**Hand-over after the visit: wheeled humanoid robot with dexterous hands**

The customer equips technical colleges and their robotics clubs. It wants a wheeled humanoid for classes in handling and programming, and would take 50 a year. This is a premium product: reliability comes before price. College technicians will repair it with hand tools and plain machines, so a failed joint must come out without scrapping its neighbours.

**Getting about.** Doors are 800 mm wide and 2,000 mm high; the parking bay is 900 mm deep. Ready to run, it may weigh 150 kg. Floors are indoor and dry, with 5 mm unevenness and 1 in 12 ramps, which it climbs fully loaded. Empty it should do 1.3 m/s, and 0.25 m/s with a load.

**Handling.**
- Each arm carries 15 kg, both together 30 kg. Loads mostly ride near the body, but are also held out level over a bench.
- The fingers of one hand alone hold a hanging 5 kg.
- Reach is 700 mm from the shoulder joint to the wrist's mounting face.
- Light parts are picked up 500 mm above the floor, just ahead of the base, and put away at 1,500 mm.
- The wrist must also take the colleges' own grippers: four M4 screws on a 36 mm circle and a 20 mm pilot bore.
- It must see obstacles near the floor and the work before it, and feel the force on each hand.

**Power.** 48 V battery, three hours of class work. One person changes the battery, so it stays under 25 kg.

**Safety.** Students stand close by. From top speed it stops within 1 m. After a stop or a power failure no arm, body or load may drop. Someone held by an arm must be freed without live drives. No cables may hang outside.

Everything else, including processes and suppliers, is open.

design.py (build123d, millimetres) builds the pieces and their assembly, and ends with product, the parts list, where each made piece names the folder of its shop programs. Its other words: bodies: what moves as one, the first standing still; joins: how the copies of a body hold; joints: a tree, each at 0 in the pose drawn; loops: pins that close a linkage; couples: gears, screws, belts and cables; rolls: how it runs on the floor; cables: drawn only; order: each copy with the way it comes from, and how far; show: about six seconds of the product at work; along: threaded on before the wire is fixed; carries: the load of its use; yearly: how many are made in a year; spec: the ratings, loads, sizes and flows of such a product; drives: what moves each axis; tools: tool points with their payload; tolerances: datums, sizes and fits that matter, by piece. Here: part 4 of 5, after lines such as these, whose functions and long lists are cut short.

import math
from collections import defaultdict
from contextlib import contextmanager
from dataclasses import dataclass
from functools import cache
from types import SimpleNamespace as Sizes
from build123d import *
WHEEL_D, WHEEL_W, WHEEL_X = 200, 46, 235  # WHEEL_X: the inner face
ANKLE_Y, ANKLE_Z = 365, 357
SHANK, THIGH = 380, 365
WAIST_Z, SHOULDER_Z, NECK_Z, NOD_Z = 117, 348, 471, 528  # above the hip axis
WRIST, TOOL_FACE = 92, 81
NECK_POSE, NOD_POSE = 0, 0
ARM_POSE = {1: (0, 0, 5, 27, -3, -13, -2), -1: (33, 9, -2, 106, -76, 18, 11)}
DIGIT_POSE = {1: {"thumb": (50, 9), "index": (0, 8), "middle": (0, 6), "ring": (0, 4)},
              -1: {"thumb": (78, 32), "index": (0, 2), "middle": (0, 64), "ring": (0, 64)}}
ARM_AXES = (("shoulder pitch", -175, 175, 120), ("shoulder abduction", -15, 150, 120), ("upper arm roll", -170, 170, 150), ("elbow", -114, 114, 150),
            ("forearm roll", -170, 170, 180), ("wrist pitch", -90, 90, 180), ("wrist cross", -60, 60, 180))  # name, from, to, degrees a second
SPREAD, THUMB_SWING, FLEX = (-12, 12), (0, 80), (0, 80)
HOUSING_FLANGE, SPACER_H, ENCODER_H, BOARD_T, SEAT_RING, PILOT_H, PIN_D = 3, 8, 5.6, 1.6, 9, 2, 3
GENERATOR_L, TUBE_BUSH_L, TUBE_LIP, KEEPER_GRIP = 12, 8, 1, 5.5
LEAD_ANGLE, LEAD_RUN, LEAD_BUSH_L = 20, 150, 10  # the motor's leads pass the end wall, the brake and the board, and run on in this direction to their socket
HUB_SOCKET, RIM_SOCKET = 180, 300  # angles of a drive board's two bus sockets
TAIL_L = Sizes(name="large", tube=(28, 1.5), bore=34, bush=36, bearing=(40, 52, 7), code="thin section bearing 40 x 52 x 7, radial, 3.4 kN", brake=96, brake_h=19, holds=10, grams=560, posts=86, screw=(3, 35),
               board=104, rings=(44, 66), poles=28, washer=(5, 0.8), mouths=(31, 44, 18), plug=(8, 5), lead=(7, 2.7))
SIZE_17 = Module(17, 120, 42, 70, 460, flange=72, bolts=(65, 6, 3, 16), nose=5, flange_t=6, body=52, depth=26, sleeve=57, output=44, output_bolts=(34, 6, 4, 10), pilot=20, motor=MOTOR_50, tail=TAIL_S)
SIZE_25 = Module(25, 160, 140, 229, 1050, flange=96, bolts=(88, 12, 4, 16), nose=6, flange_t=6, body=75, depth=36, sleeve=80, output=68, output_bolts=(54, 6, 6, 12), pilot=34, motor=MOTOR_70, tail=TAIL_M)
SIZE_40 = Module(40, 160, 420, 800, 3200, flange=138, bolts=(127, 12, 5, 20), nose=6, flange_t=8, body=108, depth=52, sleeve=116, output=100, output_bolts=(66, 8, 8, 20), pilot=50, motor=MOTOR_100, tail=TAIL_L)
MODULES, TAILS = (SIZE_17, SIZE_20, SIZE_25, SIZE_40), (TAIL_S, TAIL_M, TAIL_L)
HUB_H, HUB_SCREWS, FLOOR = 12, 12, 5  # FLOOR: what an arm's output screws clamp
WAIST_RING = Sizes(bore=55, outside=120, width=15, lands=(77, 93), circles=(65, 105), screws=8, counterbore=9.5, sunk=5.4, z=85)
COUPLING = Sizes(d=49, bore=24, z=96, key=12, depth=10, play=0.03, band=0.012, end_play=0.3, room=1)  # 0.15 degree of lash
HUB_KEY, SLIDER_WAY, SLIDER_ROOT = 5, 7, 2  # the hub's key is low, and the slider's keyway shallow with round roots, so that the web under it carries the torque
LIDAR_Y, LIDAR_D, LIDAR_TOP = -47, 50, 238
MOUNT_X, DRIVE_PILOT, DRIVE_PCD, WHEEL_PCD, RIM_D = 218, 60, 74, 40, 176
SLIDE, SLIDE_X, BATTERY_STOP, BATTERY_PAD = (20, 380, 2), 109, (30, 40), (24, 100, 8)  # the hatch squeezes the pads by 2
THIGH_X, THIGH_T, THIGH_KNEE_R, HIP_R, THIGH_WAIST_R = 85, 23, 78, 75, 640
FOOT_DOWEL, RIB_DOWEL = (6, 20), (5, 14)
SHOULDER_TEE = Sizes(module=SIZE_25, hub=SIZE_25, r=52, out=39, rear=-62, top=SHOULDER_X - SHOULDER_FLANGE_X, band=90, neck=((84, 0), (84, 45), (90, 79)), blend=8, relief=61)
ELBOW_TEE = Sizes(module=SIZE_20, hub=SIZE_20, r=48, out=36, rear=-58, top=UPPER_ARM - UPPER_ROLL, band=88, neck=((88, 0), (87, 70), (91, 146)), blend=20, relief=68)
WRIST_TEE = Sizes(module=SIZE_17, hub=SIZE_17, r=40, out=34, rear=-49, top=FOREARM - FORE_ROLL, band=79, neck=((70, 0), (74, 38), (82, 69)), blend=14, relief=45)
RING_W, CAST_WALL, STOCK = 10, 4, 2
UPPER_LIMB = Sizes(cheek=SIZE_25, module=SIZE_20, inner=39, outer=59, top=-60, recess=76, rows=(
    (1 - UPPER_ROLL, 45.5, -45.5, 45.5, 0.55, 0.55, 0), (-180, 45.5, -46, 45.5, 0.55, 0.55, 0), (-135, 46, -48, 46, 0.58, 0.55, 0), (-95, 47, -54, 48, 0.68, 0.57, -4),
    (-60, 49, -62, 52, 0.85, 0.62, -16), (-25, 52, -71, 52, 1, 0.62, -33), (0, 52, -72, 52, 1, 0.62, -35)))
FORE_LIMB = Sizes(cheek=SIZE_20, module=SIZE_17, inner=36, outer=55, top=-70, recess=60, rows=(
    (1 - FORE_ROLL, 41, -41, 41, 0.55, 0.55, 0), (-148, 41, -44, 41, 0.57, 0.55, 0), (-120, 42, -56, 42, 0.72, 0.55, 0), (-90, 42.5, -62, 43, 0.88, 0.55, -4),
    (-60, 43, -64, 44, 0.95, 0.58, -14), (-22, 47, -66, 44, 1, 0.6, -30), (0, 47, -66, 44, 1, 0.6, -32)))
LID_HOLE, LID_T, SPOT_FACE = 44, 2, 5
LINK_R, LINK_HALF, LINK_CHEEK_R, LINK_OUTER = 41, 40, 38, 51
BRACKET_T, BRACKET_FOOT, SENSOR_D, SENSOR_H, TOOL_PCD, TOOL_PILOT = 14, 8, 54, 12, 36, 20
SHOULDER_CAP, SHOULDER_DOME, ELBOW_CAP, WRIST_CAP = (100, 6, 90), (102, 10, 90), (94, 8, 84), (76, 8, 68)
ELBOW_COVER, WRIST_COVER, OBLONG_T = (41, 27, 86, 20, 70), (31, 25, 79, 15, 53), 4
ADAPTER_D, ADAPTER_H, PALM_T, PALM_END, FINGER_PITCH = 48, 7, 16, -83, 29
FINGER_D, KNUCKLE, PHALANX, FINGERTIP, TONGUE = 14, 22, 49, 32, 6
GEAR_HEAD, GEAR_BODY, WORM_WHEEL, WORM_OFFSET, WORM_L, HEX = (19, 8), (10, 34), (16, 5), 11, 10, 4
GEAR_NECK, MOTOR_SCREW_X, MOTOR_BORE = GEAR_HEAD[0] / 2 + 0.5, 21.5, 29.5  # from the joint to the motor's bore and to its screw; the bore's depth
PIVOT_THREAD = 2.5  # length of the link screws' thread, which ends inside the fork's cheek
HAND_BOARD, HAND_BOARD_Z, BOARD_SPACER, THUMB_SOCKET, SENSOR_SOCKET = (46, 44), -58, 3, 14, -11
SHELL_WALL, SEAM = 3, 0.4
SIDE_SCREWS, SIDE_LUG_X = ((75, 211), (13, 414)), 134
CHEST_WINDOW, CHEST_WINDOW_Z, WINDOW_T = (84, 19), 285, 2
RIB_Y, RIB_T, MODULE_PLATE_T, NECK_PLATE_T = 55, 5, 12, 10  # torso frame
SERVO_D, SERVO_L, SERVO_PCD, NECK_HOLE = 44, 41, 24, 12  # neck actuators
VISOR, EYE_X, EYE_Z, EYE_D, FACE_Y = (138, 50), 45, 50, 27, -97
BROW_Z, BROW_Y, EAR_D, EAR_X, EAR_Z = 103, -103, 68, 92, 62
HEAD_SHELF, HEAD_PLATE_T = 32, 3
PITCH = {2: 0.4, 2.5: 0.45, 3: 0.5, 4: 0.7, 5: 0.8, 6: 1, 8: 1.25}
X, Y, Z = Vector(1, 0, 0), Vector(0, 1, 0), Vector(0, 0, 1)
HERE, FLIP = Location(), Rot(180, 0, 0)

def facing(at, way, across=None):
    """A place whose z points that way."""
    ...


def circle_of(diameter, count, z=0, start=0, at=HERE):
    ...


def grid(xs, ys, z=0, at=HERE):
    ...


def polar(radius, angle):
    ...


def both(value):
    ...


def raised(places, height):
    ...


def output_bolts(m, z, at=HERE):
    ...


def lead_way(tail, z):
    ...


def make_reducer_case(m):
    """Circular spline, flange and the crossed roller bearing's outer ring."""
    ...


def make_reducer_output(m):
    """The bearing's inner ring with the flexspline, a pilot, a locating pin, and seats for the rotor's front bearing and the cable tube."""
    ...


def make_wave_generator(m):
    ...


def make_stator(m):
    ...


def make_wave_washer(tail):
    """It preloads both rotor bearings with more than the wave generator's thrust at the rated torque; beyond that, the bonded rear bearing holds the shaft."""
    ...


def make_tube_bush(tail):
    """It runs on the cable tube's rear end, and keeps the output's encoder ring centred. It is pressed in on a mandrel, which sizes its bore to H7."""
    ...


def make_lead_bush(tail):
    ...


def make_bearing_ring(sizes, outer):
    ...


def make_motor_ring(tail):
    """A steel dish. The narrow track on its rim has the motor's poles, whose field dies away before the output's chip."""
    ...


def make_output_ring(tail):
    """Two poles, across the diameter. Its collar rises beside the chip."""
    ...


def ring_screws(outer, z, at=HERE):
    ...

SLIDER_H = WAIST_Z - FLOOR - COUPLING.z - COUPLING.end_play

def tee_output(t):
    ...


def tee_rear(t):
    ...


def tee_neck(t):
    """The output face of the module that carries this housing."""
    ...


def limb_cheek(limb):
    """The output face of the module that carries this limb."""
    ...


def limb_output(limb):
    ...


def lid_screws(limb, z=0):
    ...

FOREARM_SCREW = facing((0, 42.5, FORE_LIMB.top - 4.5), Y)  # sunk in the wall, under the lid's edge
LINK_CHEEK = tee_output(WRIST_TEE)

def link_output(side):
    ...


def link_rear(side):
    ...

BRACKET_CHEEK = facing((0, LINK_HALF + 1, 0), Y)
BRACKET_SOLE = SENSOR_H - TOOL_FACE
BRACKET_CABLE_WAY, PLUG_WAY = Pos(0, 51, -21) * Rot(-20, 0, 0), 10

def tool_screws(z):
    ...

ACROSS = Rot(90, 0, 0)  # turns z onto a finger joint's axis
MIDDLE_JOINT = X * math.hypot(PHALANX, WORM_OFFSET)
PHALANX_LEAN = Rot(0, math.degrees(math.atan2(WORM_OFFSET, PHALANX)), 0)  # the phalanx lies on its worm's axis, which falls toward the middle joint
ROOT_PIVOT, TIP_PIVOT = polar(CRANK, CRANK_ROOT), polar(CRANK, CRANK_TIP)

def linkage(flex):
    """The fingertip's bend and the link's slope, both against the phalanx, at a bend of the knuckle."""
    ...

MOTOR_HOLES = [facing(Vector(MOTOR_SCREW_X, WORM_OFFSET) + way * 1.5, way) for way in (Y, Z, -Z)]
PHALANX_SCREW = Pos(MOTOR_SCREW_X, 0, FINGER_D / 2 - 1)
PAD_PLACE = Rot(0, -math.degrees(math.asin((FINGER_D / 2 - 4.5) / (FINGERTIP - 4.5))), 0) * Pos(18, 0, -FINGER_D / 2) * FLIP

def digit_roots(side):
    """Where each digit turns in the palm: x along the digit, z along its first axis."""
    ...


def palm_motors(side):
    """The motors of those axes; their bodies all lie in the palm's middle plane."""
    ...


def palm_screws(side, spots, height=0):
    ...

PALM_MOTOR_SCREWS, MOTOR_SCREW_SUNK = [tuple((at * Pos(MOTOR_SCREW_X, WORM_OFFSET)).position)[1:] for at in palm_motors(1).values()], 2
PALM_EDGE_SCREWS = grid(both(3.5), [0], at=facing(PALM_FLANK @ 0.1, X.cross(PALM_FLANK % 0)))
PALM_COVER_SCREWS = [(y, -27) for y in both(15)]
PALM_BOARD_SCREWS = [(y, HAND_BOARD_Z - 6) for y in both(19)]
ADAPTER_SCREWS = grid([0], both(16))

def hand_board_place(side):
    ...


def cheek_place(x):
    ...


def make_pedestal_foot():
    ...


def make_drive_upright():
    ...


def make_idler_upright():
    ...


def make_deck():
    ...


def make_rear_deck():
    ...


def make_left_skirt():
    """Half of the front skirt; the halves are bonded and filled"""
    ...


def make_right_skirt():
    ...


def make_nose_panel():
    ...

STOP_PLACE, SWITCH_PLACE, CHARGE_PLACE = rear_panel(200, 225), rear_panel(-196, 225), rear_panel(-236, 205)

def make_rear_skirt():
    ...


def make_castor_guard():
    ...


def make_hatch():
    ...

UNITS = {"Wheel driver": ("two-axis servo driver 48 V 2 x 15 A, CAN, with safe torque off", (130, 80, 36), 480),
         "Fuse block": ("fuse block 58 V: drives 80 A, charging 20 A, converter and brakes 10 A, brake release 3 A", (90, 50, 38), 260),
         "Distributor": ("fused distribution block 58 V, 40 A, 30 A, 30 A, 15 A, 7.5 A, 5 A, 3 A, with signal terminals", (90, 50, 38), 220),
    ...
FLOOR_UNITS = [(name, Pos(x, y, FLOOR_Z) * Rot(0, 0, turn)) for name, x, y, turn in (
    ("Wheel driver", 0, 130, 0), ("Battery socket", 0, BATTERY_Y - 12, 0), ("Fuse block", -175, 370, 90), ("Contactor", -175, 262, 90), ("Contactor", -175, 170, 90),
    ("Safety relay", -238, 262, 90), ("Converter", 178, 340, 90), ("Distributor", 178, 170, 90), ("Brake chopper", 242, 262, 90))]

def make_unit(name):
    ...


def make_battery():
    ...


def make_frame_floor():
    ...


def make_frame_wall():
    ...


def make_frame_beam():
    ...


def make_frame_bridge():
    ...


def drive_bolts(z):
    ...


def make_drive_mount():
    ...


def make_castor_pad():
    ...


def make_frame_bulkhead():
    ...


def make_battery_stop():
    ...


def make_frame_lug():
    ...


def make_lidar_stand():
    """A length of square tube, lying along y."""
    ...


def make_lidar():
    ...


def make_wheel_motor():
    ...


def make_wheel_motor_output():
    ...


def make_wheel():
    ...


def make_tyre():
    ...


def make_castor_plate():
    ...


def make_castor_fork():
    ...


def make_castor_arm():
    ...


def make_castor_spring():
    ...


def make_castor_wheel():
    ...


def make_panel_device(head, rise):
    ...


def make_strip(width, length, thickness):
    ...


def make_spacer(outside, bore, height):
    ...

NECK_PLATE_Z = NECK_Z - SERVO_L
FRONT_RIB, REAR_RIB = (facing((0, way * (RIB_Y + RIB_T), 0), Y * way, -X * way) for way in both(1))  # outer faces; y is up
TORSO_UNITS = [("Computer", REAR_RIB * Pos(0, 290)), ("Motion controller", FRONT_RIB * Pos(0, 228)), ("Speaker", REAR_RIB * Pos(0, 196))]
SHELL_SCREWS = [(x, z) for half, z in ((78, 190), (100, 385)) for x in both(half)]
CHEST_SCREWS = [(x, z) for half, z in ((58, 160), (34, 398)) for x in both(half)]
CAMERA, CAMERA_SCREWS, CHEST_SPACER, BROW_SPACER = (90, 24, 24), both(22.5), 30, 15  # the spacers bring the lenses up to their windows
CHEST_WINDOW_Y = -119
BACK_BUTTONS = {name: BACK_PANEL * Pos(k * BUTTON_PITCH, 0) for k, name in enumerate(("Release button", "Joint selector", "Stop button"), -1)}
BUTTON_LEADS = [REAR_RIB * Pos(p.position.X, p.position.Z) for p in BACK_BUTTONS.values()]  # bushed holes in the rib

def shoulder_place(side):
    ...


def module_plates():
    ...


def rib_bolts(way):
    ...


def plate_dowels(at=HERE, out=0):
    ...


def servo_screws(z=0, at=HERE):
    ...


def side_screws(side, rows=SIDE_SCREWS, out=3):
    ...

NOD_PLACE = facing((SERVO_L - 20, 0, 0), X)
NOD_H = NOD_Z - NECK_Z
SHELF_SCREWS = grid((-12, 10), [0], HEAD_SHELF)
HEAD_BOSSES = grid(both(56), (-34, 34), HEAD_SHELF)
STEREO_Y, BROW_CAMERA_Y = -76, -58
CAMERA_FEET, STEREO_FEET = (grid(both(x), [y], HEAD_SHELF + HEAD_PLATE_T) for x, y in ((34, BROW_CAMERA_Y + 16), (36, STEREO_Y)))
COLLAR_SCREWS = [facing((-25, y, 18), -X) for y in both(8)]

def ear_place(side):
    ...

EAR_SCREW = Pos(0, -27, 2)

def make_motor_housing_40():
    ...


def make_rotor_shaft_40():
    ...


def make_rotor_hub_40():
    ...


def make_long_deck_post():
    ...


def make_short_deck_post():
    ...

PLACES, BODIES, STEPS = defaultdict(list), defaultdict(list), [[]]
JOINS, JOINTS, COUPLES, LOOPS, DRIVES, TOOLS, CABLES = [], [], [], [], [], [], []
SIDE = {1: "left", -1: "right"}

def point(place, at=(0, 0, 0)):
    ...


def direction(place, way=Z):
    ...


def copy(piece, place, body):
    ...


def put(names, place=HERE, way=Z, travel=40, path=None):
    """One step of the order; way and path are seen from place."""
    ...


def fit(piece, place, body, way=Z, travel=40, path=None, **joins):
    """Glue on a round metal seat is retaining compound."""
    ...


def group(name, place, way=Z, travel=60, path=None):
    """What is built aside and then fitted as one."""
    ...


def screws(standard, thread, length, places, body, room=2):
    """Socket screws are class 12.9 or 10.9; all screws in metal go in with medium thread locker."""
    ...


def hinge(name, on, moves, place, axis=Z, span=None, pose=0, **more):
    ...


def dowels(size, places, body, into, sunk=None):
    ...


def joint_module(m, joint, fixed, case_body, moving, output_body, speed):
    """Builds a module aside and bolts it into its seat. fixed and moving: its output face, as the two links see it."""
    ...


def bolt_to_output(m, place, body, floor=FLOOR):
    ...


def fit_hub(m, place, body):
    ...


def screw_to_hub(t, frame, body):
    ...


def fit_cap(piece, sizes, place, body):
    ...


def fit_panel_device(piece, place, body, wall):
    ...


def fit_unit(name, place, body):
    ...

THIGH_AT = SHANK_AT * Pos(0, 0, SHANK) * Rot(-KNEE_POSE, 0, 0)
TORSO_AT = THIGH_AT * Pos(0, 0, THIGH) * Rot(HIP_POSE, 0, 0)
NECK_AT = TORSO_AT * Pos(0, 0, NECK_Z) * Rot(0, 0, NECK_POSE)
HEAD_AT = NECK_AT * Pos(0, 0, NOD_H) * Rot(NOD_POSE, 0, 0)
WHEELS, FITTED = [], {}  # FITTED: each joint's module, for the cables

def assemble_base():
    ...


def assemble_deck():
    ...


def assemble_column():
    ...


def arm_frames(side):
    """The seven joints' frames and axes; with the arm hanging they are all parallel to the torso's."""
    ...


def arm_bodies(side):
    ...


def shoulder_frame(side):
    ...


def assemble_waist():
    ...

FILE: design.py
def assemble_torso():
    yaw, bolts = TORSO_AT * Pos(0, 0, NECK_Z), rib_bolts(-1) + rib_bolts(1)
    with group("torso frame", TORSO_AT, Z, 120):
        fit("Front rib", TORSO_AT, "torso")
        camera = TORSO_AT * FRONT_RIB * Pos(0, CHEST_WINDOW_Z)
        for place in grid(CAMERA_SCREWS, [0], at=camera):
            fit("Camera spacer", place, "torso")
        fit("Depth camera", camera * Pos(0, 0, CHEST_SPACER), "torso")
        screws("ISO4762", 3, 40, [p * FLIP for p in grid(CAMERA_SCREWS, [0], -RIB_T, camera)], "torso")
        for place in module_plates()[1:]:
            put([copy("Module plate", TORSO_AT * place, "torso")], TORSO_AT, Y)
        plate = fit("Neck plate", TORSO_AT * Pos(0, 0, NECK_PLATE_Z), "torso", Y)
        fit("Neck bush", TORSO_AT * Pos(0, 0, NECK_PLATE_Z - NECK_PLATE_T - 0.5), "torso", -Z, 10, glue=plate)
        rib = fit("Rear rib", TORSO_AT, "torso", Y)
        for place in BUTTON_LEADS:
            fit("Rib bush", TORSO_AT * place * Pos(0, 0, -RIB_T - 0.5), "torso", Z, 10, glue=rib)
        screws("ISO7380", 5, 16, [TORSO_AT * p for p in bolts if p.position.Z > 2 * WAIST_Z], "torso")
        servo = [copy("Neck servo", yaw, "torso"), copy("Neck servo output", NECK_AT, "neck")]
        put(servo, yaw)
        screws("ISO7380", 3, 16, [p * FLIP for p in servo_screws(-SERVO_L - NECK_PLATE_T, yaw)], "torso")
        DRIVES.append({"joint": "neck yaw", "by": servo, "rated": 2.4, "peak": 4.8, "speed": 120})
        for side, name in SIDE.items():
            for (axis_name, *span, _), frame, axis, on, moves, pose in zip(ARM_AXES, *arm_frames(side), arm_bodies(side), arm_bodies(side)[1:], ARM_POSE[side]):
                hinge(f"{name} {axis_name}", on, moves, frame, axis, span, pose)
            joint, hub = f"{name} {ARM_AXES[0][0]}", shoulder_frame(side) * tee_neck(SHOULDER_TEE)
            FITTED[joint] = joint_module(SIZE_25, joint, TORSO_AT * shoulder_place(side), "torso", hub, f"{name} shoulder", ARM_AXES[0][3])
            fit_hub(SIZE_25, hub, f"{name} shoulder")
        for name, place in TORSO_UNITS:
            fit_unit(name, TORSO_AT * place, "torso")
    for place, plate in zip(module_plates(), ("Waist plate-1", "Module plate-1", "Module plate-2")):
        dowels(RIB_DOWEL, plate_dowels(TORSO_AT * place, RIB_T), "torso", plate, RIB_DOWEL[1])
    screws("ISO7380", 5, 16, [TORSO_AT * p for p in bolts if p.position.Z < 2 * WAIST_Z], "torso")
    for side, name in SIDE.items():
        fit("Shoulder housing", shoulder_frame(side), f"{name} shoulder", -Z)
        screw_to_hub(SHOULDER_TEE, shoulder_frame(side), f"{name} shoulder")
    chest = fit("Chest", TORSO_AT, "torso", -Y, 130)
    screws("TAPPING", 2.9, 13, [TORSO_AT * FRONT_RIB * Pos(*p, -RIB_T) * FLIP for p in CHEST_SCREWS], "torso")
    fit("Window", TORSO_AT * facing((0, CHEST_WINDOW_Y, CHEST_WINDOW_Z), -Y), "torso", glue=chest)
    with group("back", TORSO_AT, Y, 130):
        fit("Back", TORSO_AT, "torso")
        for piece, place in BACK_BUTTONS.items():
            fit_panel_device(piece, TORSO_AT * place, "torso", SHELL_WALL)
    screws("ISO4762", 4, 8, [TORSO_AT * REAR_RIB * Pos(*p, 3) for p in SHELL_SCREWS], "torso")
    for side, name in SIDE.items():
        for row, way, half in zip(SIDE_SCREWS, both(1), ("lower", "upper")):
            fit(f"{name.title()} {half} panel", TORSO_AT, "torso", path=[X * side * 16, Z * way * 60, X * side * 100])
            screws("TAPPING", 2.9, 9.5, [TORSO_AT * p for p in side_screws(side, [row])], "torso")


def assemble_digit(side, digit, hand, hand_body):
    name, (turn, flex) = f"{SIDE[side]} {digit}", DIGIT_POSE[side][digit]
    knuckle_body, phalanx_body, tip_body, link_body = (f"{name} {part}" for part in ("knuckle", "phalanx", "tip", "link"))
    root, motor_at, (bend, slope) = hand * digit_roots(side)[digit], hand * palm_motors(side)[digit], linkage(flex)
    knuckle_at = root * Rot(0, 0, -side * turn)
    pivot = knuckle_at * Pos(KNUCKLE, 0)
    phalanx_at = pivot * Rot(0, flex, 0) * PHALANX_LEAN
    tube_at = phalanx_at * Pos(0, 0, WORM_OFFSET)
    tip_at = pivot * Rot(0, flex, 0) * Pos(MIDDLE_JOINT) * Rot(0, bend, 0)
    root_screw, tip_screw = (at * ACROSS * Pos(crank + Z * FINGER_D / 2) for at, crank in ((pivot, ROOT_PIVOT), (tip_at, TIP_PIVOT)))
    with group(name, motor_at, -X, 60):
        fit("Phalanx", tube_at, phalanx_body)
        flex_motor = [copy("Finger motor", phalanx_at * ACROSS, phalanx_body), copy("Finger motor output", pivot * ACROSS, knuckle_body)]
        put(flex_motor, phalanx_at, -X)
        screws("ISO7045", 2, 4, [tube_at * PHALANX_SCREW], phalanx_body)
        knuckle = fit("Knuckle", knuckle_at, knuckle_body, -X, 20)
        JOINS.append([fit("Hexagon pin", pivot * ACROSS, knuckle_body, Z, 16, glue=knuckle), flex_motor[1], "glue"])
        tip = fit("Thumb tip" if digit == "thumb" else "Fingertip", tip_at, tip_body, X, 20)
        fit("Finger pin", tip_at * ACROSS * Pos(0, 0, -FINGER_D / 2), tip_body, Z, 16, press=tip)
        fit("Finger pad", tip_at * PAD_PLACE, tip_body, Z, 5, glue=tip)
        fit("Finger link", root_screw * Rot(0, 0, slope - flex) * Pos(0, 0, 0.15), link_body, Z, 10)
        fit("Pivot screw", root_screw, knuckle_body, Z, 8)
        fit("Pivot screw", tip_screw, tip_body, Z, 8)
        spread_motor = [copy("Finger motor", motor_at, hand_body), copy("Finger motor output", knuckle_at, knuckle_body)]
        put(spread_motor, knuckle_at, -X)
        JOINS.append([fit("Hexagon pin", knuckle_at, knuckle_body, Z, 16, glue=knuckle), spread_motor[1], "glue"])
        if digit == "thumb":
            fit("Thumb cowl", knuckle_at, knuckle_body, Z, 30, glue=knuckle)
    first = f"{name} {'swing' if digit == 'thumb' else 'spread'}"
    hinge(first, hand_body, knuckle_body, root, -Z * side, THUMB_SWING if digit == "thumb" else SPREAD, turn)
    hinge(f"{name} flex", knuckle_body, phalanx_body, pivot, Y, FLEX, flex)
    hinge(tip_body, phalanx_body, tip_body, tip_at, Y)
    hinge(link_body, knuckle_body, link_body, root_screw * Pos(0, 0, 1))
    LOOPS.append({"between": [link_body, tip_body], "at": point(tip_screw, Z), "axis": direction(tip_screw)})
    # The planetary gear's 0.042 N m through the worm at 45%. The worm holds the finger without power, and a knock slips the clutch at 2.2 N m, with 340 MPa in the wheel's teeth.
    DRIVES.extend({"joint": joint, "by": motor, "rated": 0.6, "peak": 1.2, "speed": 45, "brake": True} for joint, motor in ((first, spread_motor), (f"{name} flex", flex_motor)))
    FITTED[name] = Sizes(knuckle=knuckle_at, phalanx=phalanx_at)


def assemble_hand(side, wrist):
    name, body, hand = SIDE[side], arm_bodies(side)[-1], wrist * Pos(0, 0, -TOOL_FACE)
    with group(body, wrist, Y, 20):
        fit("Palm", hand, body)
        fit("Tool adapter", hand, body)
        screws("ISO10642", 4, 16, [hand * p for p in ADAPTER_SCREWS], body)
        fit("Force sensor", hand, body)
        screws("ISO10642", 4, 12, [hand * p * FLIP for p in tool_screws(-ADAPTER_H)], body)
        fit("Wrist bracket", wrist, body)
        screws("ISO10642", 4, 16, circle_of(TOOL_PCD, 4, BRACKET_SOLE + BRACKET_FOOT, 20, wrist), body)
        fit(f"{name.title()} palm cover", hand, body, -X * side, 20)
        screws("ISO7380", 2.5, 8, [hand * p for p in palm_screws(-side, PALM_COVER_SCREWS, 2)], body)
        for digit in digit_roots(side):
            assemble_digit(side, digit, hand, body)
        screws("ISO7045", 2, 4, [hand * p for p in palm_screws(side, PALM_MOTOR_SCREWS, -MOTOR_SCREW_SUNK) + PALM_EDGE_SCREWS], body)
        for place in palm_screws(side, PALM_BOARD_SCREWS):
            fit("Board spacer", hand * place, body, Z, 10)
        fit("Hand board", hand * hand_board_place(side), body, Z, 10)
        screws("ISO7380", 2.5, 10, [hand * p for p in palm_screws(side, PALM_BOARD_SCREWS, BOARD_SPACER + BOARD_T)], body)
        fit(f"{name.title()} hand back", hand, body, X * side, 20)
        screws("ISO7380", 2.5, 8, [hand * p for p in palm_screws(side, PALM_COVER_SCREWS, 2)], body)
    TOOLS.append({"on": f"Palm-{len(PLACES['Palm'])}", "at": point(hand, (-side * 30, 0, PALM_END)), "payload_kg": 15})  # the arm's rating, borne on the palm; three hooked fingers carry 5 kg, and a pad pinches with 7 N


def assemble_arm(side):
    name, bodies, frames = SIDE[side], arm_bodies(side), arm_frames(side)[0]
    outward = Rot(0, 0, 90 - 90 * side)  # both arms share their castings
    shoulder, upper, elbow, fore, wrist, link = shoulder_frame(side), frames[1], frames[2] * outward, frames[3] * Rot(0, 0, 90 * side), frames[4] * outward, frames[5] * outward

    def module(k, m, fixed, moving):
        joint = f"{name} {ARM_AXES[k][0]}"
        FITTED[joint] = joint_module(m, joint, fixed, bodies[k], moving, bodies[k + 1], ARM_AXES[k][3])

    for k, tee, tee_at, cap, cap_sizes, limb, limb_at, piece, cover, cover_sizes, next_tee, next_at, housing in (
            (1, SHOULDER_TEE, shoulder, "Shoulder rear cap", SHOULDER_DOME, UPPER_LIMB, upper, "Upper arm", "Shoulder cap", SHOULDER_CAP, ELBOW_TEE, elbow, "Elbow housing"),
            (3, ELBOW_TEE, elbow, "Elbow cap", ELBOW_CAP, FORE_LIMB, fore, "Forearm", "Elbow cover", ELBOW_COVER, WRIST_TEE, wrist, "Wrist housing")):
        cheek, body, hub = limb_at * limb_cheek(limb), bodies[k + 1], next_at * tee_neck(next_tee)
        module(k, tee.module, tee_at * tee_output(tee), cheek)
        fit_cap(cap, cap_sizes, tee_at * tee_rear(tee), bodies[k])
        with group(body, cheek, Z, 100):
            fit(piece, limb_at, body)
            fit(f"{piece} lid", limb_at, body)
            screws("ISO7380", 2.5, 8, [limb_at * p for p in lid_screws(limb, LID_T)], body)
            if limb is FORE_LIMB:
                screws("ISO7045", 2, 4, [limb_at * FOREARM_SCREW], body)
        bolt_to_output(tee.module, cheek, body)
        fit_cap(cover, cover_sizes, cheek * Pos(0, 0, limb.outer - limb.inner), body)
        module(k + 1, limb.module, limb_at * limb_output(limb), hub)
        fit_hub(limb.module, hub, bodies[k + 2])
        fit(housing, next_at, bodies[k + 2], -Z, 20)
        screw_to_hub(next_tee, next_at, bodies[k + 2])
        band = copy(f"{piece} ring", hub, bodies[k + 2])
        STEPS[-1].append({"put": [band], "in_place": "opened"})  # the rubber band is stretched over the housing
        JOINS.append([band, f"{housing}-{len(PLACES[housing])}", "press"])  # it holds by its own stretch
    module(5, SIZE_17, wrist * LINK_CHEEK, link * LINK_CHEEK)
    fit_cap("Wrist cap", WRIST_CAP, wrist * tee_rear(WRIST_TEE), bodies[5])
    fit(f"{name.title()} wrist link", link, bodies[6], X, 80)
    bolt_to_output(SIZE_17, link * LINK_CHEEK, bodies[6])
    fit_cap("Wrist cover", WRIST_COVER, link * LINK_CHEEK * Pos(0, 0, LINK_OUTER - WRIST_TEE.out), bodies[6])
    bracket = frames[6] * BRACKET_CHEEK
    module(6, SIZE_17, link * link_output(side), bracket)
    fit_cap("Wrist cap", WRIST_CAP, link * link_rear(side), bodies[6])
    assemble_hand(side, frames[6])
    bolt_to_output(SIZE_17, bracket, bodies[7])
    fit_cap("Wrist cap", WRIST_CAP, bracket * Rot(0, 0, 180) * Pos(0, 0, BRACKET_T), bodies[7])


def assemble_head():
    hinge("neck yaw", "torso", "neck", NECK_AT, Z, both(90), NECK_POSE)
    hinge("neck pitch", "neck", "head", HEAD_AT, X, both(30), NOD_POSE)
    bracket = fit("Neck bracket", NECK_AT, "neck")
    fit("Neck bush", NECK_AT * Pos(0, 0, 0.5), "neck", Z, 10, glue=bracket)
    screws("ISO4762", 3, 10, servo_screws(5, NECK_AT), "neck")
    nod = NECK_AT * Pos(0, 0, NOD_H) * NOD_PLACE
    servo = [copy("Neck servo", nod, "neck"), copy("Neck servo output", HEAD_AT * NOD_PLACE, "head")]
    put(servo, nod)
    DRIVES.append({"joint": "neck pitch", "by": servo, "rated": 2.4, "peak": 4.8, "speed": 120})
    screws("ISO10642", 3, 10, [p * FLIP for p in servo_screws(-SERVO_L - 5, nod)], "neck")
    fit("Head bracket", HEAD_AT, "head", Z, 50)
    screws("ISO7380", 3, 8, servo_screws(4, HEAD_AT * NOD_PLACE), "head")
    fit("Neck collar", NECK_AT, "neck", Z, 100)
    screws("ISO7380", 3, 8, [NECK_AT * p for p in raised(COLLAR_SCREWS, 3)], "neck")
    with group("head", HEAD_AT, Z, 70):
        fit("Head plate", HEAD_AT, "head")
        fit("Stereo camera", HEAD_AT * Pos(0, STEREO_Y, HEAD_SHELF + HEAD_PLATE_T), "head")
        screws("ISO7380", 3, 8, [HEAD_AT * p * FLIP for p in raised(STEREO_FEET, -HEAD_PLATE_T)], "head")
        fit("Camera bracket", HEAD_AT, "head")
        screws("ISO7380", 3, 8, [HEAD_AT * p for p in raised(CAMERA_FEET, 3)], "head")
        camera = HEAD_AT * facing((0, BROW_CAMERA_Y, BROW_Z), -Y)
        for place in grid(CAMERA_SCREWS, [0], at=camera):
            fit("Brow spacer", place, "head")
        fit("Depth camera", camera * Pos(0, 0, BROW_SPACER), "head")
        screws("ISO4762", 3, 25, [p * FLIP for p in grid(CAMERA_SCREWS, [0], -3, camera)], "head")
        lower = fit("Lower head", HEAD_AT, "head", -Z, 50)
        screws("TAPPING", 2.9, 9.5, [HEAD_AT * p for p in raised(HEAD_BOSSES, HEAD_PLATE_T)], "head")
    screws("ISO4762", 4, 8, [HEAD_AT * p for p in raised(SHELF_SCREWS, HEAD_PLATE_T)], "head")
    # The face is bonded to the upper shell alone, and comes off with it once the ears' screws are out.
    face = HEAD_AT * facing((0, FACE_Y + 5, EYE_Z), -Y)
    with group("upper head", HEAD_AT, path=[-Y * 16, Z * 100]):
        upper = fit("Upper head", HEAD_AT, "head")
        fit("Visor", face, "head", glue=upper)
        for place in grid(both(EYE_X), [0], at=face):
            fit("Eye", place, "head", glue=upper)
        fit("Window", HEAD_AT * facing((0, BROW_Y + 1, BROW_Z), -Y), "head", glue=upper)
    for side in both(1):
        fit("Ear", HEAD_AT * ear_place(side), "head")
        screws("TAPPING", 2.9, 22, [HEAD_AT * ear_place(side) * EAR_SCREW], "head")


assemble_base()
assemble_column()
assemble_deck()
assemble_waist()
assemble_torso()
assemble_arm(1)
assemble_arm(-1)
assemble_head()


# ================================================================ cables
# A loom is two power cores and a third lead, by their diameters. Trunk: 6 mm2; column bus: 4 mm2; arm bus: 2.5 mm2, and 2 x 0.5 mm2 beyond the elbow.
MAIN_CORE, CHARGE_CORE, RESCUE_CORE = 8.5, 4, 2  # single cores of 16, 4 and 0.5 mm2
TRUNK, COLUMN_BUS, ARM_BUS = (4.5, 7, RESCUE_CORE), (3.7, 3.4), (2.8, 2.8)


def on(body, place, *spots):
    return [(body, Vector(point(place, spot))) for spot in spots]


def loom(pair, third, thin=0):
    """Three leads that touch, and perhaps a thin one in the groove between two of them: each one's diameter, and its place beside and above their middle."""
    half = pair / 2 + 0.02
    top = math.sqrt((half + third / 2) ** 2 - half ** 2)
    reach = top + (third - pair) / 2
    middle = (reach ** 2 - half ** 2) / (2 * reach)
    leads = [(pair, -half, -middle), (pair, half, -middle), (third, 0, top - middle)]
    return leads + [(thin, math.sqrt((third + thin) ** 2 / 4 - (top - middle) ** 2), 0)] if thin else leads


def cable(size, *stretches, finish="black rubber"):
    """A cable or a loom along straight runs, with each corner bent to a little over three diameters."""
    leads = loom(*size) if isinstance(size, tuple) else [(size, 0, 0)]
    radius = max(3.1 * d + math.hypot(u, v) for d, u, v in leads)
    spots = [spot for stretch in stretches for spot in stretch]
    ways = [(b - a).normalized() for (_, a), (_, b) in zip(spots, spots[1:])]
    through = [(*spots[0], ways[0])]
    for (body, corner), arrive, leave in zip(spots[1:], ways, ways[1:]):
        angle = math.radians(arrive.get_angle(leave))
        back = radius * math.tan(angle / 2)
        crown = corner + (leave - arrive).normalized() * (radius / math.cos(angle / 2) - radius) if angle > 0.1 else corner
        bend = [(body, corner - arrive * back, arrive), (body, crown, (arrive + leave).normalized()), (body, corner + leave * back, leave)]
        through += bend if angle > 0.8 else bend[::2] if angle > 0.1 else bend[1:2]
    through.append((*spots[-1], ways[-1]))
    sides = [ways[0].cross(ways[1]).normalized() if len(leads) > 1 else Vector()]
    for (*_, arrive), (*_, leave) in zip(through, through[1:]):
        sides.append(sides[-1] - (arrive + leave) * (sides[-1].dot(leave) / (1 + arrive.dot(leave))))
    for d, u, v in leads:
        CABLES.append({"d": d, "finish": finish, "through": [[body, point(HERE, at + side * u + way.cross(side) * v), direction(HERE, way)] for (body, at, way), side in zip(through, sides)]})


def at_hub(module):
    """From the plug beside the board's bore into the hollow shaft."""
    length, rise = module.m.tail.plug
    return on(module.case, module.board, polar(module.m.tail.mouths[0] - length, HUB_SOCKET) + Z * rise, (0.8, 0, rise), (0.5, 0, -25))


def at_rim(module, out, ahead=0):
    """To the plug that faces the board's rim, from so far ahead of the board or behind it."""
    corner, (length, rise) = polar(out, RIM_SOCKET), module.m.tail.plug
    return on(module.case, module.board, corner - Z * ahead, corner + Z * rise, polar(module.m.tail.mouths[1] + length, RIM_SOCKET) + Z * rise)


def wire_motors():
    for module in (fitted for fitted in FITTED.values() if hasattr(fitted, "m")):
        m, core = module.m, module.m.tail.lead[1]
        hole, rise = lead_way(m.tail, 0)[0].position, Z * (2 * core)
        cable((core, core), on(module.case, module.board, hole + Z * (m.wall - 1 - m.board - BOARD_T), hole + rise, hole + rise + polar(4.5 * core, LEAD_RUN)), finish="orange plastic")


def wire_base():
    def lid(name, x, y=0, k=0):
        return ([place for other, place in FLOOR_UNITS if other == name][k] * Pos(x, y, UNITS[name][1][2])).position

    def arch(d, start, end, height, *via):
        cable(d, on("base", HERE, start, *((x, y, height) for x, y, *_ in (start, *via, end)), end))

    def to_panel(d, start, device, x=0, *via):
        end = (device * Pos(x, 0, -45)).position
        cable(d, on("base", HERE, start, *((x, y, end.Z) for x, y, *_ in (start, *via)), end - Y * 55, end))

    arch(MAIN_CORE, lid("Battery socket", -20, -4), lid("Fuse block", -30, -14), 205, (-20, 135), (-161, 135))
    arch(MAIN_CORE, lid("Fuse block", -34, 8), lid("Contactor", 10, 8), 150)
    arch(MAIN_CORE, lid("Contactor", -16), lid("Contactor", 16, k=1), 150)
    arch(MAIN_CORE, lid("Contactor", -15, 0, 1), lid("Distributor", -15), 170)
    arch(MAIN_CORE, lid("Battery socket", 20, -4), lid("Distributor", 0, -15), 145)  # the return
    to_panel(4, lid("Fuse block", 0, 0), SWITCH_PLACE, -4)
    to_panel(4, lid("Converter", 50), SWITCH_PLACE, 4, (178, 475), (-160, 475))
    to_panel(CHARGE_CORE, lid("Fuse block", 35, 18), CHARGE_PLACE, 4)
    minus = lid("Battery socket", 29, 5)  # the charger's return
    cable(CHARGE_CORE, on("base", HERE, minus, (minus.X, minus.Y, 178), (-215, minus.Y, 178), (-215, 400, 178)), on("base", CHARGE_PLACE, (-4, 0, -120), (-4, 0, -45)))
    arch(RESCUE_CORE, lid("Fuse block", -18, 19), lid("Distributor", 24, -14), 231, (-194, 252), (192, 252))
    arch(COLUMN_BUS, lid("Distributor", -35, 12), lid("Wheel driver", 50, 5), 130)
    arch(7, lid("Distributor", 34, -16), lid("Brake chopper", -40), 125)
    arch(4, lid("Converter", -55, 20), lid("Safety relay", -40), 222, (120, 240), (-200, 240))
    arch(6, lid("Safety relay", -12, 6), lid("Distributor", -20, -17), 190, (-255, 160), (150, 162))
    for k in (0, 1):
        arch(3, lid("Safety relay", 8 - 36 * k, -8), lid("Contactor", 0, 17, k), 165)
    cable(4, on("base", HERE, lid("Safety relay", 40), (-238, 302, 244), (-238, 500, 244), (200, 500, 244), point(STOP_PLACE, (0, 0, -70)), point(STOP_PLACE, (0, 0, -45))))
    for side in both(1):
        arch(9, lid("Wheel driver", side * 45, -28), Vector(side * 90, 0, WHEEL_D / 2 + 31), 165)
    cable(4, on("base", HERE, lid("Distributor", -36, -14), (192, 134, 176), (0, 50, 188), (0, LIDAR_Y + 60, 172), (0, LIDAR_Y + 30, 172)))
    arch(7, lid("Converter", -55), lid("Distributor", 36), 130)
    return lid("Distributor", 14, 8), lid("Distributor", 32, 16)

def wire_column(trunk, bus):
    ankle, knee, hip = (FITTED[name] for name in ("ankle", "knee", "hip"))
    cheek, plug = THIGH_AT * cheek_place(THIGH_X), -SIZE_40.board - BOARD_T - TAIL_L.plug[1]
    # From a hollow shaft into its cheek's cable way: the trunk passes between two screw heads, and the bus over one of them.
    trunk_way, bus_way = ((4.5, 0, 16.2), (0, 29, 16.2), (0, 48, 16), (4, 80, 9), (4, 120, 9)), ((-6, 0, 23), (-11, 42, 23), (-11, 62, 13), (-11, 110, 15))

    def through(module, body, spots, side, way):
        run = [(side * x, way * y, z) for x, y, z in spots]
        return [*on(module.case, module.moving, (run[0][0], 0, -80)), *on(body, module.moving, *run)][::way]

    cable(TRUNK, on("base", HERE, trunk, (trunk.X, trunk.Y, 240), (-58, 200, 240), (-58, ANKLE_Y - 4, 240)), on("base", ankle.moving, (-4, 0, -168)),
          through(ankle, "shank", trunk_way, -1, 1), through(knee, "shank", trunk_way, 1, -1), on("thigh", knee.moving, (4, 0, -164)), on("thigh", THIGH_AT, (-54, 4, 80)),
          on("thigh", cheek, (4, 185, -25)), through(hip, "thigh", trunk_way, 1, -1), on("pelvis", hip.moving, (4.5, 0, -147)),
          on("pelvis", TORSO_AT, (-56, 0, 63), (0, 0, 63)), on("torso", TORSO_AT, (0, 0, 242), (0, -RIB_Y - RIB_T, 242)))
    cable(COLUMN_BUS, on("base", HERE, bus, (bus.X, bus.Y, 206), (-23.6, 222, 206), (-23.6, 254, 206), (-23.6, 278, 238), (-23.6, ANKLE_Y - 36, 238)), at_rim(ankle, 72)[1:])
    cable(COLUMN_BUS, at_hub(ankle)[:1], on("base", ankle.moving, (6, 0, plug)), through(ankle, "shank", bus_way, -1, 1), on("shank", ankle.moving, (11, 140, 19.5), (-11, SHANK - 140, 19.5)),
          through(knee, "shank", bus_way, 1, -1), on("thigh", knee.moving, (-6, 0, plug)), at_hub(knee)[:1])
    cable(COLUMN_BUS, at_rim(knee, 70)[:0:-1], on("thigh", cheek, (-11, 110, -45), (-11, 195, -25)), through(hip, "thigh", bus_way, 1, -1), on("pelvis", hip.moving, (-6, 0, plug)), at_hub(hip)[:1])


def wire_torso():
    front, rear = -RIB_Y - RIB_T, RIB_Y + RIB_T
    corner = Vector(point(TORSO_AT.inverse() * FITTED["waist"].board, polar(42, RIM_SOCKET)))
    cable(ARM_BUS, on("torso", TORSO_AT, (corner.X, front, 243)), at_rim(FITTED["waist"], 42, corner.Z - 243))
    cable(5, on("torso", TORSO_AT, (12, front, 250), (12, rear, 250)))
    cable(2.8, on("torso", TORSO_AT, (38, rear, 261), (38, -96, 261), (38, -102, CHEST_WINDOW_Z - 11)))
    cable(3, on("torso", TORSO_AT, (-40, rear + 10, 235), (-40, rear + 10, 214)))
    cable(2.5, on("torso", TORSO_AT, (-12, front, 250), (-12, -40, 250), (-12, -30, 390), (-48, 0, 408), (-48, 0, 440), (-SERVO_D / 2, 0, 440)))
    for x, place in zip((-36, 6, 33), BACK_BUTTONS.values()):
        end = (place * Pos(0, 0, -45)).position
        cable(4, on("torso", TORSO_AT, (x, front, 251), (x, -42, 251), (end.X, 20, end.Z), end))
    for d, (x, y), start, head in ((2.8, (2.5, 1), (22, rear, 258), [(8, -38, 116), (8, BROW_CAMERA_Y - 3, 113), (8, BROW_CAMERA_Y - BROW_SPACER, 108)]),
                                   (2.8, (-2.5, 1), (-22, rear, 258), [(-48, -38, 52), (-48, STEREO_Y + 6, 52)]), (2.5, (0, -2.5), (0, front, 253), [])):
        neck = on("neck", NECK_AT, (x, y, 14), (4 * x, -26, 28)) if head else on("neck", NECK_AT, (x, y, NOD_H - SERVO_D / 2))
        loop = on("head", HEAD_AT, (4 * x, -27, 0), (7 * x, -36, 14), (3 * x, -28, 28), (3 * x, -28, 52), *head) if head else []
        cable(d, on("torso", TORSO_AT, start, (start[0], start[1] / 2, start[2]), (x, y, 390)), neck, loop)


def into_tee(t, frame, module, body):
    """From the hollow shaft at a tee's neck, through its window and along the motor to the board."""
    return [*on(body, frame, (0, 0, t.r + 16)), *at_rim(module, min(t.r - CAST_WALL - 4.5, 41), 33)]


def service_loop(module, first):
    """One spare turn above a roll module, so that it is plugged in before it enters its link."""
    tail = module.m.tail
    out, rise = tail.mouths[1] + tail.plug[0] + 10.5, tail.plug[1]
    turn = [polar(out, angle) + Z * height for angle, height in ((-30, first), (45, first), (120, first), (195, (first + rise) / 2))]
    return [*on(module.case, module.board, *turn, polar(out, RIM_SOCKET) + polar(22, RIM_SOCKET - 90) + Z * (rise + 1.5)), *at_rim(module, out)[1:]]


def wire_arm(side):
    name, bodies, frames = SIDE[side], arm_bodies(side), arm_frames(side)[0]
    modules, outward = [FITTED[f"{name} {axis[0]}"] for axis in ARM_AXES], Rot(0, 0, 90 - 90 * side)
    cable(ARM_BUS, on("torso", TORSO_AT, (side * 46, -RIB_Y - RIB_T, 240), (side * 46, -38, 240)), at_rim(modules[0], 48)[1:])
    for k, tee, frame in ((1, SHOULDER_TEE, shoulder_frame(side)), (3, ELBOW_TEE, frames[2] * outward), (5, WRIST_TEE, frames[4] * outward)):
        cable(ARM_BUS, at_hub(modules[k - 1]), into_tee(tee, frame, modules[k], bodies[k]))
    for k, limb in ((2, UPPER_LIMB), (4, FORE_LIMB)):
        level = limb.top - 10.3
        above = level - limb_output(limb).position.Z - limb.module.board - BOARD_T
        cable(ARM_BUS, at_hub(modules[k - 1]), on(bodies[k], modules[k - 1].moving, (0, 0, 10.4), (0, level, 10.4)), service_loop(modules[k], above))
    link = frames[5] * outward
    cable(ARM_BUS, at_hub(modules[5]), on(bodies[6], link, (46, 0, 0), (46, -4 * side, -66)), at_rim(modules[6], 32, 33))
    hand, way = frames[6] * Pos(0, 0, -TOOL_FACE), frames[6] * BRACKET_CABLE_WAY
    board = hand * hand_board_place(side) * Pos(0, 0, BOARD_T + 1.5)
    cable(3, at_hub(modules[6]), on(bodies[7], frames[6], (0, 52, 0)), on(bodies[7], way, (0, 0, 0), (0, 0, -38)), on(bodies[7], frames[6], (0, 0, -58)),
          on(bodies[7], hand, (0, 0, -17)), on(bodies[7], board, (0, HAND_BOARD[1] / 2 + 5, 0), (0, HAND_BOARD[1] / 2, 0)))
    cable(1.5, on(bodies[7], hand, (0, -6 * side, 6), (0, -3 * side, -2), (0, -3 * side, -17)), on(bodies[7], board, (-5, HAND_BOARD[1] / 2 + 6, 0), (SENSOR_SOCKET, HAND_BOARD[1] / 2, 0)))
    for digit, root in digit_roots(side).items():
        parts, knuckle, flank = FITTED[f"{name} {digit}"], f"{name} {digit} knuckle", FINGER_D / 2 + 1
        if digit == "thumb":
            socket = on(bodies[7], hand * root, (-8, side * (WORM_OFFSET + PALM_T / 2), 9.6)) + on(bodies[7], board, *((-side * (HAND_BOARD[0] / 2 + out), THUMB_SOCKET, 0) for out in (5, 0)))
        else:
            socket = on(bodies[7], board, *((side * root.position.Y / 2, -HAND_BOARD[1] / 2 - out, 0) for out in (3, 0)))
        cable(1, on(bodies[7], hand * root, (-9.4, 0, 3.5), (-9.4, 0, 9.6)), socket)
        # The flex motor's lead crosses both joints on their axes, so that neither pulls it.
        rise = GEAR_NECK + (-2 if digit == "thumb" else 2)  # behind the cowl, or ahead of the spread motor's worm
        cable(1, on(f"{name} {digit} phalanx", parts.phalanx, (8.6, GEAR_HEAD[1] / 2, 0), (8.6, flank, 0), (3, flank, 0)),
              on(knuckle, parts.knuckle, (KNUCKLE, flank, 0), (rise, flank, 0), (rise, flank, 10), (1.5, 2, 10)), on(bodies[7], hand * root, (-9, 0, 9.6)), socket)


wire_motors()
wire_column(*wire_base())
wire_torso()
wire_arm(1)
wire_arm(-1)

# ================================================================ pieces
WHITE, GREY, DARK, POWDER = "#eceaeb paint", "#58585a paint", "#38383a paint", "black paint"
STEEL, AL_6061, AL_7075, CASTING = "mild steel S235", "aluminium 6061-T6", "aluminium 7075-T6", "aluminium A356"
MADE = (
    (STEEL, POWDER, "Frame floor, Frame wall, Frame beam, Frame bridge, Drive mount, Castor pad, Frame bulkhead, Battery stop, Frame lug, Long deck post, Short deck post"),
    ("ABS", WHITE, "Deck, Rear deck, Shoulder rear cap, Nose panel, Pedestal cover, Shank skin, Thigh cover, Chest, Back, Left upper panel, Left lower panel, Right upper panel, Right lower panel, Lower head, Upper head, Ear"),
    ("PETG", WHITE, "Left skirt, Right skirt"),
    ("ABS", GREY, "Ankle cap, Column cap, Shoulder cap, Elbow cap, Wrist cap, Elbow cover, Wrist cover, Upper arm lid, Forearm lid, Left hand back, Right hand back"),
    ("ABS", DARK, "Neck collar, Left palm cover, Right palm cover, Thumb cowl"),
    ("aluminium 5052-H32", WHITE, "Rear skirt, Hatch"),
    ("aluminium 5052-H32", GREY, "Castor guard"),
    (AL_6061, "aluminium", "Pedestal foot, Drive upright, Idler upright, Front rib, Rear rib, Module plate, Waist plate, Waist spacer, Neck plate, Head plate, Palm, Tool adapter, Motor housing 17, Motor housing 20, Motor housing 25, Motor housing 40"),
    (AL_6061, "aluminium", "Rotor hub 17, Rotor hub 20, Rotor hub 25, Rotor hub 40"),
    (AL_6061, "#1c1c1e paint", "Wheel"),
    (AL_6061, GREY, "Shank brace, Wrist bracket"),
    ("aluminium 6063-T6", "aluminium", "Lidar stand, Thigh rib, Neck bracket, Head bracket, Camera bracket"),
    (AL_7075, WHITE, "Shank cheek, Thigh drive cheek, Thigh idler cheek"),
    (AL_7075, "aluminium", "Idler stub, Waist hub, Roll hub 17, Roll hub 20, Roll hub 25, Knuckle, Phalanx, Fingertip"),
    (CASTING, WHITE, "Shoulder housing, Upper arm, Elbow housing, Forearm, Wrist housing, Left wrist link, Right wrist link"),
    (CASTING, GREY, "Hip block"),
    ("alloy steel 42CrMo4", "steel", "Rotor shaft 17, Rotor shaft 20, Rotor shaft 25, Rotor shaft 40"),
    ("stainless steel 304", "stainless steel", "Cable tube 17, Cable tube 20, Cable tube 25, Cable tube 40"),
    ("alloy steel 42CrMo4", "blackened steel", "Hexagon pin, Waist slider"),
    ("nickel silver", "nickel", "Finger link"),
    ("rubber NBR", "dark grey rubber", "Finger pad"),
    ("acrylic", "#0c0c0e plastic", "Visor, Window"),
    ("acrylic", "#33557a plastic", "Eye"),
    ("FR4", "green", "Drive board small, Drive board medium, Drive board large, Hand board"),
)
PIECES = {name: {"folder": name.lower().replace(" ", "_"), "material": material, "finish": finish} for material, finish, names in MADE for name in names.split(", ")}
PIECES["Thumb tip"] = PIECES["Fingertip"] | {"finish": "black anodised aluminium"}
PIECES |= {name: {"bought": name.removeprefix("Screw "), "finish": "blackened steel"} for name in PLACES if name.startswith("Screw ")}
PIECES |= {name: {"bought": name.replace("Dowel", "ISO2338")} for name in PLACES if name.startswith("Dowel ")}


def threads(places, d, depth, male=False, pitch=None):
    return [{"male": male, "d": d, "pitch": pitch or PITCH[d], "from": point(p), "to": point(p, Z * depth)} for p in places]


def buy(name, what, material, finish, grams, tapped_holes=None):
    PIECES[name] = {"bought": what, "material": material, "finish": finish, "grams": round(grams, 1), **({"threads": tapped_holes} if tapped_holes else {})}


RACE_SHARES = (("outer", 0.45), ("inner", 0.2))
for m in MODULES:
    # High-torque series. The catalogue's cased units are wider than the robot's barrels, so flange and body are slimmer and made to order
    reducer = f"strain wave reducer, slim hollow unit {m.size} with crossed roller output bearing, preloaded input bearing and lip seals, {m.ratio} to 1, {m.rated} N m, peak {m.peak} N m"
    buy(f"Reducer case {m.size}", reducer, "alloy steel", "grey steel", 0.45 * m.grams)
    buy(f"Reducer output {m.size}", reducer, "alloy steel", "bright steel", 0.38 * m.grams, threads(output_bolts(m, 0), m.output_bolts[2], 1.5 - m.nose - m.flange_t))
    buy(f"Wave generator {m.size}", reducer, "bearing steel", "bright steel", 0.17 * m.grams)
    for race, share in RACE_SHARES:
        buy(f"Input bearing {m.size} {race} ring", reducer, "bearing steel", "bright steel", share * m.tail.bearing[1] * m.tail.bearing[2] / 8)
    buy(f"Wave washer {m.size}", reducer, "spring steel", "blackened steel", m.tail.bearing[1] * m.tail.washer[1] / 21)
    PIECES[f"Wave washer {m.size}"]["flexible"] = True
    motor = f"frameless torque motor {m.motor.od} x {m.motor.stack}, bore {m.motor.bore}, {m.tail.poles} poles, {m.motor.torque} N m, 48 V {m.motor.amps} A"
    buy(f"Stator {m.size}", motor, "laminated silicon steel, copper", "copper", m.motor.grams[0])
    buy(f"Rotor {m.size}", motor, "steel ring with neodymium magnets", "nickel", m.motor.grams[1])
for t in TAILS:
    # With the gear's own friction, each brake holds twice its joint's peak torque.
    brake = f"hollow spring-applied brake with floating disc, {t.holds} N m, 48 V, bore {t.bearing[0] - 1} with two flats, {t.brake} x {t.brake_h}"
    buy(f"Brake yoke {t.name}", brake, "steel", "blackened steel", 0.9 * t.grams)
    buy(f"Brake disc {t.name}", brake, "steel", "steel", 0.1 * t.grams)
    buy(f"Motor encoder ring {t.name}", f"magnetic encoder ring {t.rings[1]}, bore {t.bearing[0] - 2}, {t.poles} poles of sintered NdFeB on a steel carrier", "steel", "dark grey plastic", make_motor_ring(t).volume * 0.0078)
    buy(f"Output encoder ring {t.name}", f"magnetic encoder ring {t.rings[0]}, bore {t.tube[0]}, absolute, two poles of sintered NdFeB", "neodymium magnet", "nickel", make_output_ring(t).volume * 0.0075)
    buy(f"Tube bush {t.name}", f"oil-filled sintered bronze bush {t.tube[0]} x {t.bush} x {TUBE_BUSH_L}", "bronze", "bronze", (t.bush ** 2 - t.tube[0] ** 2) * TUBE_BUSH_L / 190)
    buy(f"Lead bush {t.name}", f"nylon cable bush for a {t.lead[0]} hole, bore {t.lead[0] - 1}, {LEAD_BUSH_L} long", "pa6", "white plastic", 0.1)
    for race, share in RACE_SHARES:
        buy(f"Rotor bearing {t.name} {race} ring", t.code, "bearing steel", "bright steel", share * t.bearing[1] * t.bearing[2] / 8)
for race, grams in (("outer", 90), ("inner", 60)):
    buy(f"Idler bearing {race} ring", "thin section bearing 80 x 100 x 10, radial, 15 kN", "bearing steel", "bright steel", grams)
for name, (what, _, grams) in UNITS.items():
    buy(name, what, "aluminium", "dark grey plastic", grams)
for name, material, finish, grams in (("plate", "zinc steel", "zinc steel", 153), ("fork", "zinc steel", "zinc steel", 160), ("arm", "zinc steel", "zinc steel", 105), ("spring", "rubber", "black rubber", 12), ("wheel", "rubber", "dark grey rubber", 87)):
    buy(f"Castor {name}", "sprung swivel castor for vehicles, polyurethane wheel 75, 100 high at 350 N, 60 N/mm, travel 6 each way, 75 kg", material, finish, grams)
WHEEL_MOTOR = "servo gear motor 48 V 250 W with planetary gearbox 20 to 1, encoder and flange output, 14 N m, spring-applied brake 13 N m"
buy("Wheel motor", WHEEL_MOTOR, "aluminium", "black paint", 3000, threads(drive_bolts(0), 6, -12))
buy("Wheel motor output", WHEEL_MOTOR, "steel", "blackened steel", 600, threads(circle_of(WHEEL_PCD, 6), 5, -13))
NECK_SERVO = "hollow servo actuator 48 V 30 W with strain wave gear 100 to 1, encoder and driver, 2.4 N m"
buy("Neck servo", NECK_SERVO, "aluminium", "black paint", 190, threads(servo_screws(-SERVO_L), 3, 8))
buy("Neck servo output", NECK_SERVO, "steel", "bright steel", 45, threads(servo_screws(), 3, -8))
FINGER_MOTOR = "worm gear motor 10 mm, coreless, 9 V 3 W, planetary 64 to 1 and self-locking steel worm 32 to 1, with slip clutch, angle sensor and 4 mm hexagon bore, 0.6 N m"
buy("Finger motor", FINGER_MOTOR, "steel", "blackened steel", 21, threads(MOTOR_HOLES, 2, 3.5))
buy("Finger motor output", FINGER_MOTOR, "alloy steel", "bright steel", 8)
buy("Pivot screw", f"shoulder screw 3 x 1.8, M2 x {PIVOT_THREAD}", "stainless steel", "stainless steel", 0.3, threads([HERE], 2, -PIVOT_THREAD, male=True))
PIECES["Finger pin"] = {"bought": "ISO2338 2x14"}
buy("Force sensor", "six-axis force sensor 54 x 12, 500 N, 30 N m, 9 V, CAN", "aluminium", "aluminium", 95, threads(circle_of(TOOL_PCD, 4, SENSOR_H, 20), 4, -9) + threads(tool_screws(0), 4, 9))
buy("Tyre", "solid tyre 200 x 46 for bonding to a 176 rim", "rubber", "black rubber", 420)
buy("Upper arm ring", "flat rubber band 86 x 10 x 2.5", "rubber", "dark grey rubber", 6)
buy("Forearm ring", "flat rubber band 77 x 10 x 2.5", "rubber", "dark grey rubber", 5)
buy("Battery", "lithium iron phosphate battery pack 48 V 50 Ah, 15 cells, 54.75 V charged, 100 A, with protection (BMS), thermistor and blind-mate plug", "steel", "dark grey paint", 22000)
buy("Lidar", "3D lidar with dome, 12 V 7 W", "aluminium", "#0a1030 plastic", 265)
buy("Depth camera", "structured-light depth camera 90 x 24 x 24, GMSL, fed over its coaxial lead, MCX plug", "aluminium", "black paint", 75,
    threads(grid(CAMERA_SCREWS, [0]), 3, 8))
buy("Stereo camera", "stereo camera, base 90, GMSL, fed over its coaxial lead, MCX plug", "aluminium", "black paint", 60, threads(grid(both(36), [0]), 3, 7))
PANEL_THREAD = threads([HERE], 22, -13, male=True, pitch=1.5)
buy("Stop button", "emergency stop button 22 mm, 40 mm head, twist release, 2 NC", "pa6", "red plastic", 56, PANEL_THREAD)
buy("Release button", "guarded push button 22 mm, spring return, 1 changeover and 1 NO, 58 V 5 A", "pa6", "yellow plastic", 30, PANEL_THREAD)
buy("Joint selector", "coded rotary switch 22 mm, 16 positions with detents, 24 V 0.1 A", "pa6", "black plastic", 40, PANEL_THREAD)
buy("Main switch", "rotary switch 22 mm, 58 V 10 A", "pa6", "black plastic", 80, PANEL_THREAD)
buy("Charging socket", "charging socket 22 mm, 58 V 20 A", "pa6", "black plastic", 40, PANEL_THREAD)
buy("Panel nut", "panel nut M22 x 1.5", "pa6", "grey plastic", 4, threads([HERE], 22, 6, pitch=1.5))
buy("Camera spacer", f"aluminium spacer 7 x 3.2 x {CHEST_SPACER}", "aluminium", "aluminium", 2.5)
buy("Brow spacer", f"aluminium spacer 7 x 3.2 x {BROW_SPACER}", "aluminium", "aluminium", 1.2)
buy("Slide strip", "self-adhesive nylon slide strip 20 x 380 x 2", "pa6", "white plastic", 17)
buy("Battery pad", "self-adhesive cellular rubber pad 24 x 100 x 8", "rubber", "black rubber", 10)
for race, grams, holes in (("outer", 650, []), ("inner", 350, ring_screws(False, 0))):
    buy(f"Waist bearing {race} ring", "crossed roller ring RU85, 55 x 120 x 15, sealed, with mounting holes, static moment 1250 N m", "bearing steel", "bright steel", grams, threads(holes, 5, WAIST_RING.width))
buy("Drive spacer", "aluminium spacer sleeve 5 x 2.7 x 8", "aluminium", "aluminium", 0.3)
buy("Drive spacer large", "aluminium spacer sleeve 6 x 3.2 x 8", "aluminium", "aluminium", 0.4)
buy("Waist bush", "nylon cable bush for a 20 hole, bore 16, 10 long", "pa6", "white plastic", 1.2)
buy("Rib bush", "nylon cable bush for an 8 hole, bore 5, 6 long", "pa6", "white plastic", 0.2)
buy("Neck bush", "nylon cable bush for a 12 hole, bore 10, 5 long", "pa6", "white plastic", 0.2)
buy("Board spacer", "nylon spacer sleeve 5 x 2.7 x 3", "pa6", "white plastic", 0.1)


def gauged_flanks(across, width, z):
    """Both flanks of a key or keyway of the waist's coupling: they are finished in one pass, and gauged."""
    return [{"at": list(across * half + Z.cross(across) * along + Z * z), "place": COUPLING.band} for half in both(width / 2) for along in both((COUPLING.d + COUPLING.bore) / 4)]


KEY_W, KEY_MIDDLE = COUPLING.key - COUPLING.play, COUPLING.depth / 2
TOLERANCES = {"Hip block": {"features": gauged_flanks(Y, COUPLING.key, COUPLING.z - KEY_MIDDLE)},
              "Waist slider": {"features": gauged_flanks(Y, KEY_W, -KEY_MIDDLE) + gauged_flanks(X, COUPLING.key, SLIDER_H - HUB_KEY / 2)},
              "Waist hub": {"features": gauged_flanks(X, KEY_W, FLOOR + HUB_KEY / 2)},
              # Torso frame and pedestal are screwed together bare, and their dowel holes are reamed through both pieces at once; each then stays a marked set.
              "together": [*([rib, plate] for rib in ("Front rib", "Rear rib") for plate in ("Module plate", "Waist plate")), *(["Pedestal foot", f"{kind} upright"] for kind in ("Drive", "Idler"))]}


def copies(piece, part):
    return [place * part for place in PLACES[piece]]


if __name__ == "__main__":
    assembly = Compound(children=[
        *copies("Frame floor", make_frame_floor()),  # Frame floor
        *copies("Frame wall", make_frame_wall()),  # Frame wall
        *copies("Frame beam", make_frame_beam()),  # Frame beam
        *copies("Drive mount", make_drive_mount()),  # Drive mount
        *copies("Castor pad", make_castor_pad()),  # Castor pad
        *copies("Frame bulkhead", make_frame_bulkhead()),  # Frame bulkhead
        *copies("Battery stop", make_battery_stop()),  # Battery stop
        *copies("Slide strip", make_strip(*SLIDE)),  # Slide strip
        *copies("Frame lug", make_frame_lug()),  # Frame lug
        *copies("Long deck post", make_long_deck_post()),  # Long deck post
        *copies("Short deck post", make_short_deck_post()),  # Short deck post
        *copies("Frame bridge", make_frame_bridge()),  # Frame bridge
        *copies("Castor plate", make_castor_plate()),  # Castor plate
        *copies("Castor fork", make_castor_fork()),  # Castor fork
        *copies("Castor spring", make_castor_spring()),  # Castor spring
        *copies("Castor arm", make_castor_arm()),  # Castor arm
        *copies("Castor wheel", make_castor_wheel()),  # Castor wheel
        *copies("Wheel motor", make_wheel_motor()),  # Wheel motor
        *copies("Wheel motor output", make_wheel_motor_output()),  # Wheel motor output
        *copies("Wheel driver", make_unit("Wheel driver")),  # Wheel driver
        *copies("Battery socket", make_unit("Battery socket")),  # Battery socket
        *copies("Fuse block", make_unit("Fuse block")),  # Fuse block
        *copies("Contactor", make_unit("Contactor")),  # Contactor
        *copies("Safety relay", make_unit("Safety relay")),  # Safety relay
        *copies("Converter", make_unit("Converter")),  # Converter
        *copies("Distributor", make_unit("Distributor")),  # Distributor
        *copies("Brake chopper", make_unit("Brake chopper")),  # Brake chopper
        *copies("Lidar stand", make_lidar_stand()),  # Lidar stand
        *copies("Lidar", make_lidar()),  # Lidar
        *copies("Pedestal foot", make_pedestal_foot()),  # Pedestal foot
        *copies("Drive upright", make_drive_upright()),  # Drive upright
        *copies("Idler upright", make_idler_upright()),  # Idler upright
        *copies("Left skirt", make_left_skirt()),  # Left skirt
        *copies("Right skirt", make_right_skirt()),  # Right skirt
        *copies("Rear skirt", make_rear_skirt()),  # Rear skirt
        *copies("Castor guard", make_castor_guard()),  # Castor guard
        *copies("Stop button", make_panel_device(40, 39)),  # Stop button
        *copies("Panel nut", make_spacer(29, 22, 6)),  # Panel nut
        *copies("Main switch", make_panel_device(26, 18)),  # Main switch
        *copies("Release button", make_panel_device(24, 10)),  # Release button
        *copies("Joint selector", make_panel_device(24, 16)),  # Joint selector
        *copies("Charging socket", make_panel_device(24, 9)),  # Charging socket
        *copies("Battery", make_battery()),  # Battery
        *copies("Hatch", make_hatch()),  # Hatch
        *copies("Battery pad", make_strip(*BATTERY_PAD)),  # Battery pad
        *copies("Deck", make_deck()),  # Deck
        *copies("Rear deck", make_rear_deck()),  # Rear deck
        *copies("Nose panel", make_nose_panel()),  # Nose panel
        *copies("Wheel", make_wheel()),  # Wheel
        *copies("Tyre", make_tyre()),  # Tyre
        *copies("Motor housing 40", make_motor_housing_40()),  # Motor housing 40
        *copies("Rotor bearing large outer ring", make_bearing_ring(TAIL_L.bearing, outer=True)),  # Rotor bearing large outer ring
        *copies("Rotor bearing large inner ring", make_bearing_ring(TAIL_L.bearing, outer=False)),  # Rotor bearing large inner ring
        *copies("Lead bush large", make_lead_bush(TAIL_L)),  # Lead bush large
        *copies("Tube bush large", make_tube_bush(TAIL_L)),  # Tube bush large
        *copies("Stator 40", make_stator(SIZE_40)),  # Stator 40
        *copies("Reducer case 40", make_reducer_case(SIZE_40)),  # Reducer case 40
        *copies("Reducer output 40", make_reducer_output(SIZE_40)),  # Reducer output 40
        *copies("Wave generator 40", make_wave_generator(SIZE_40)),  # Wave generator 40
        *copies("Wave washer 40", make_wave_washer(SIZE_40.tail)),  # Wave washer 40
        *copies("Input bearing 40 outer ring", make_bearing_ring(SIZE_40.tail.bearing, outer=True)),  # Input bearing 40 outer ring
        *copies("Input bearing 40 inner ring", make_bearing_ring(SIZE_40.tail.bearing, outer=False)),  # Input bearing 40 inner ring
        *copies("Rotor shaft 40", make_rotor_shaft_40()),  # Rotor shaft 40
        *copies("Rotor hub 40", make_rotor_hub_40()),  # Rotor hub 40
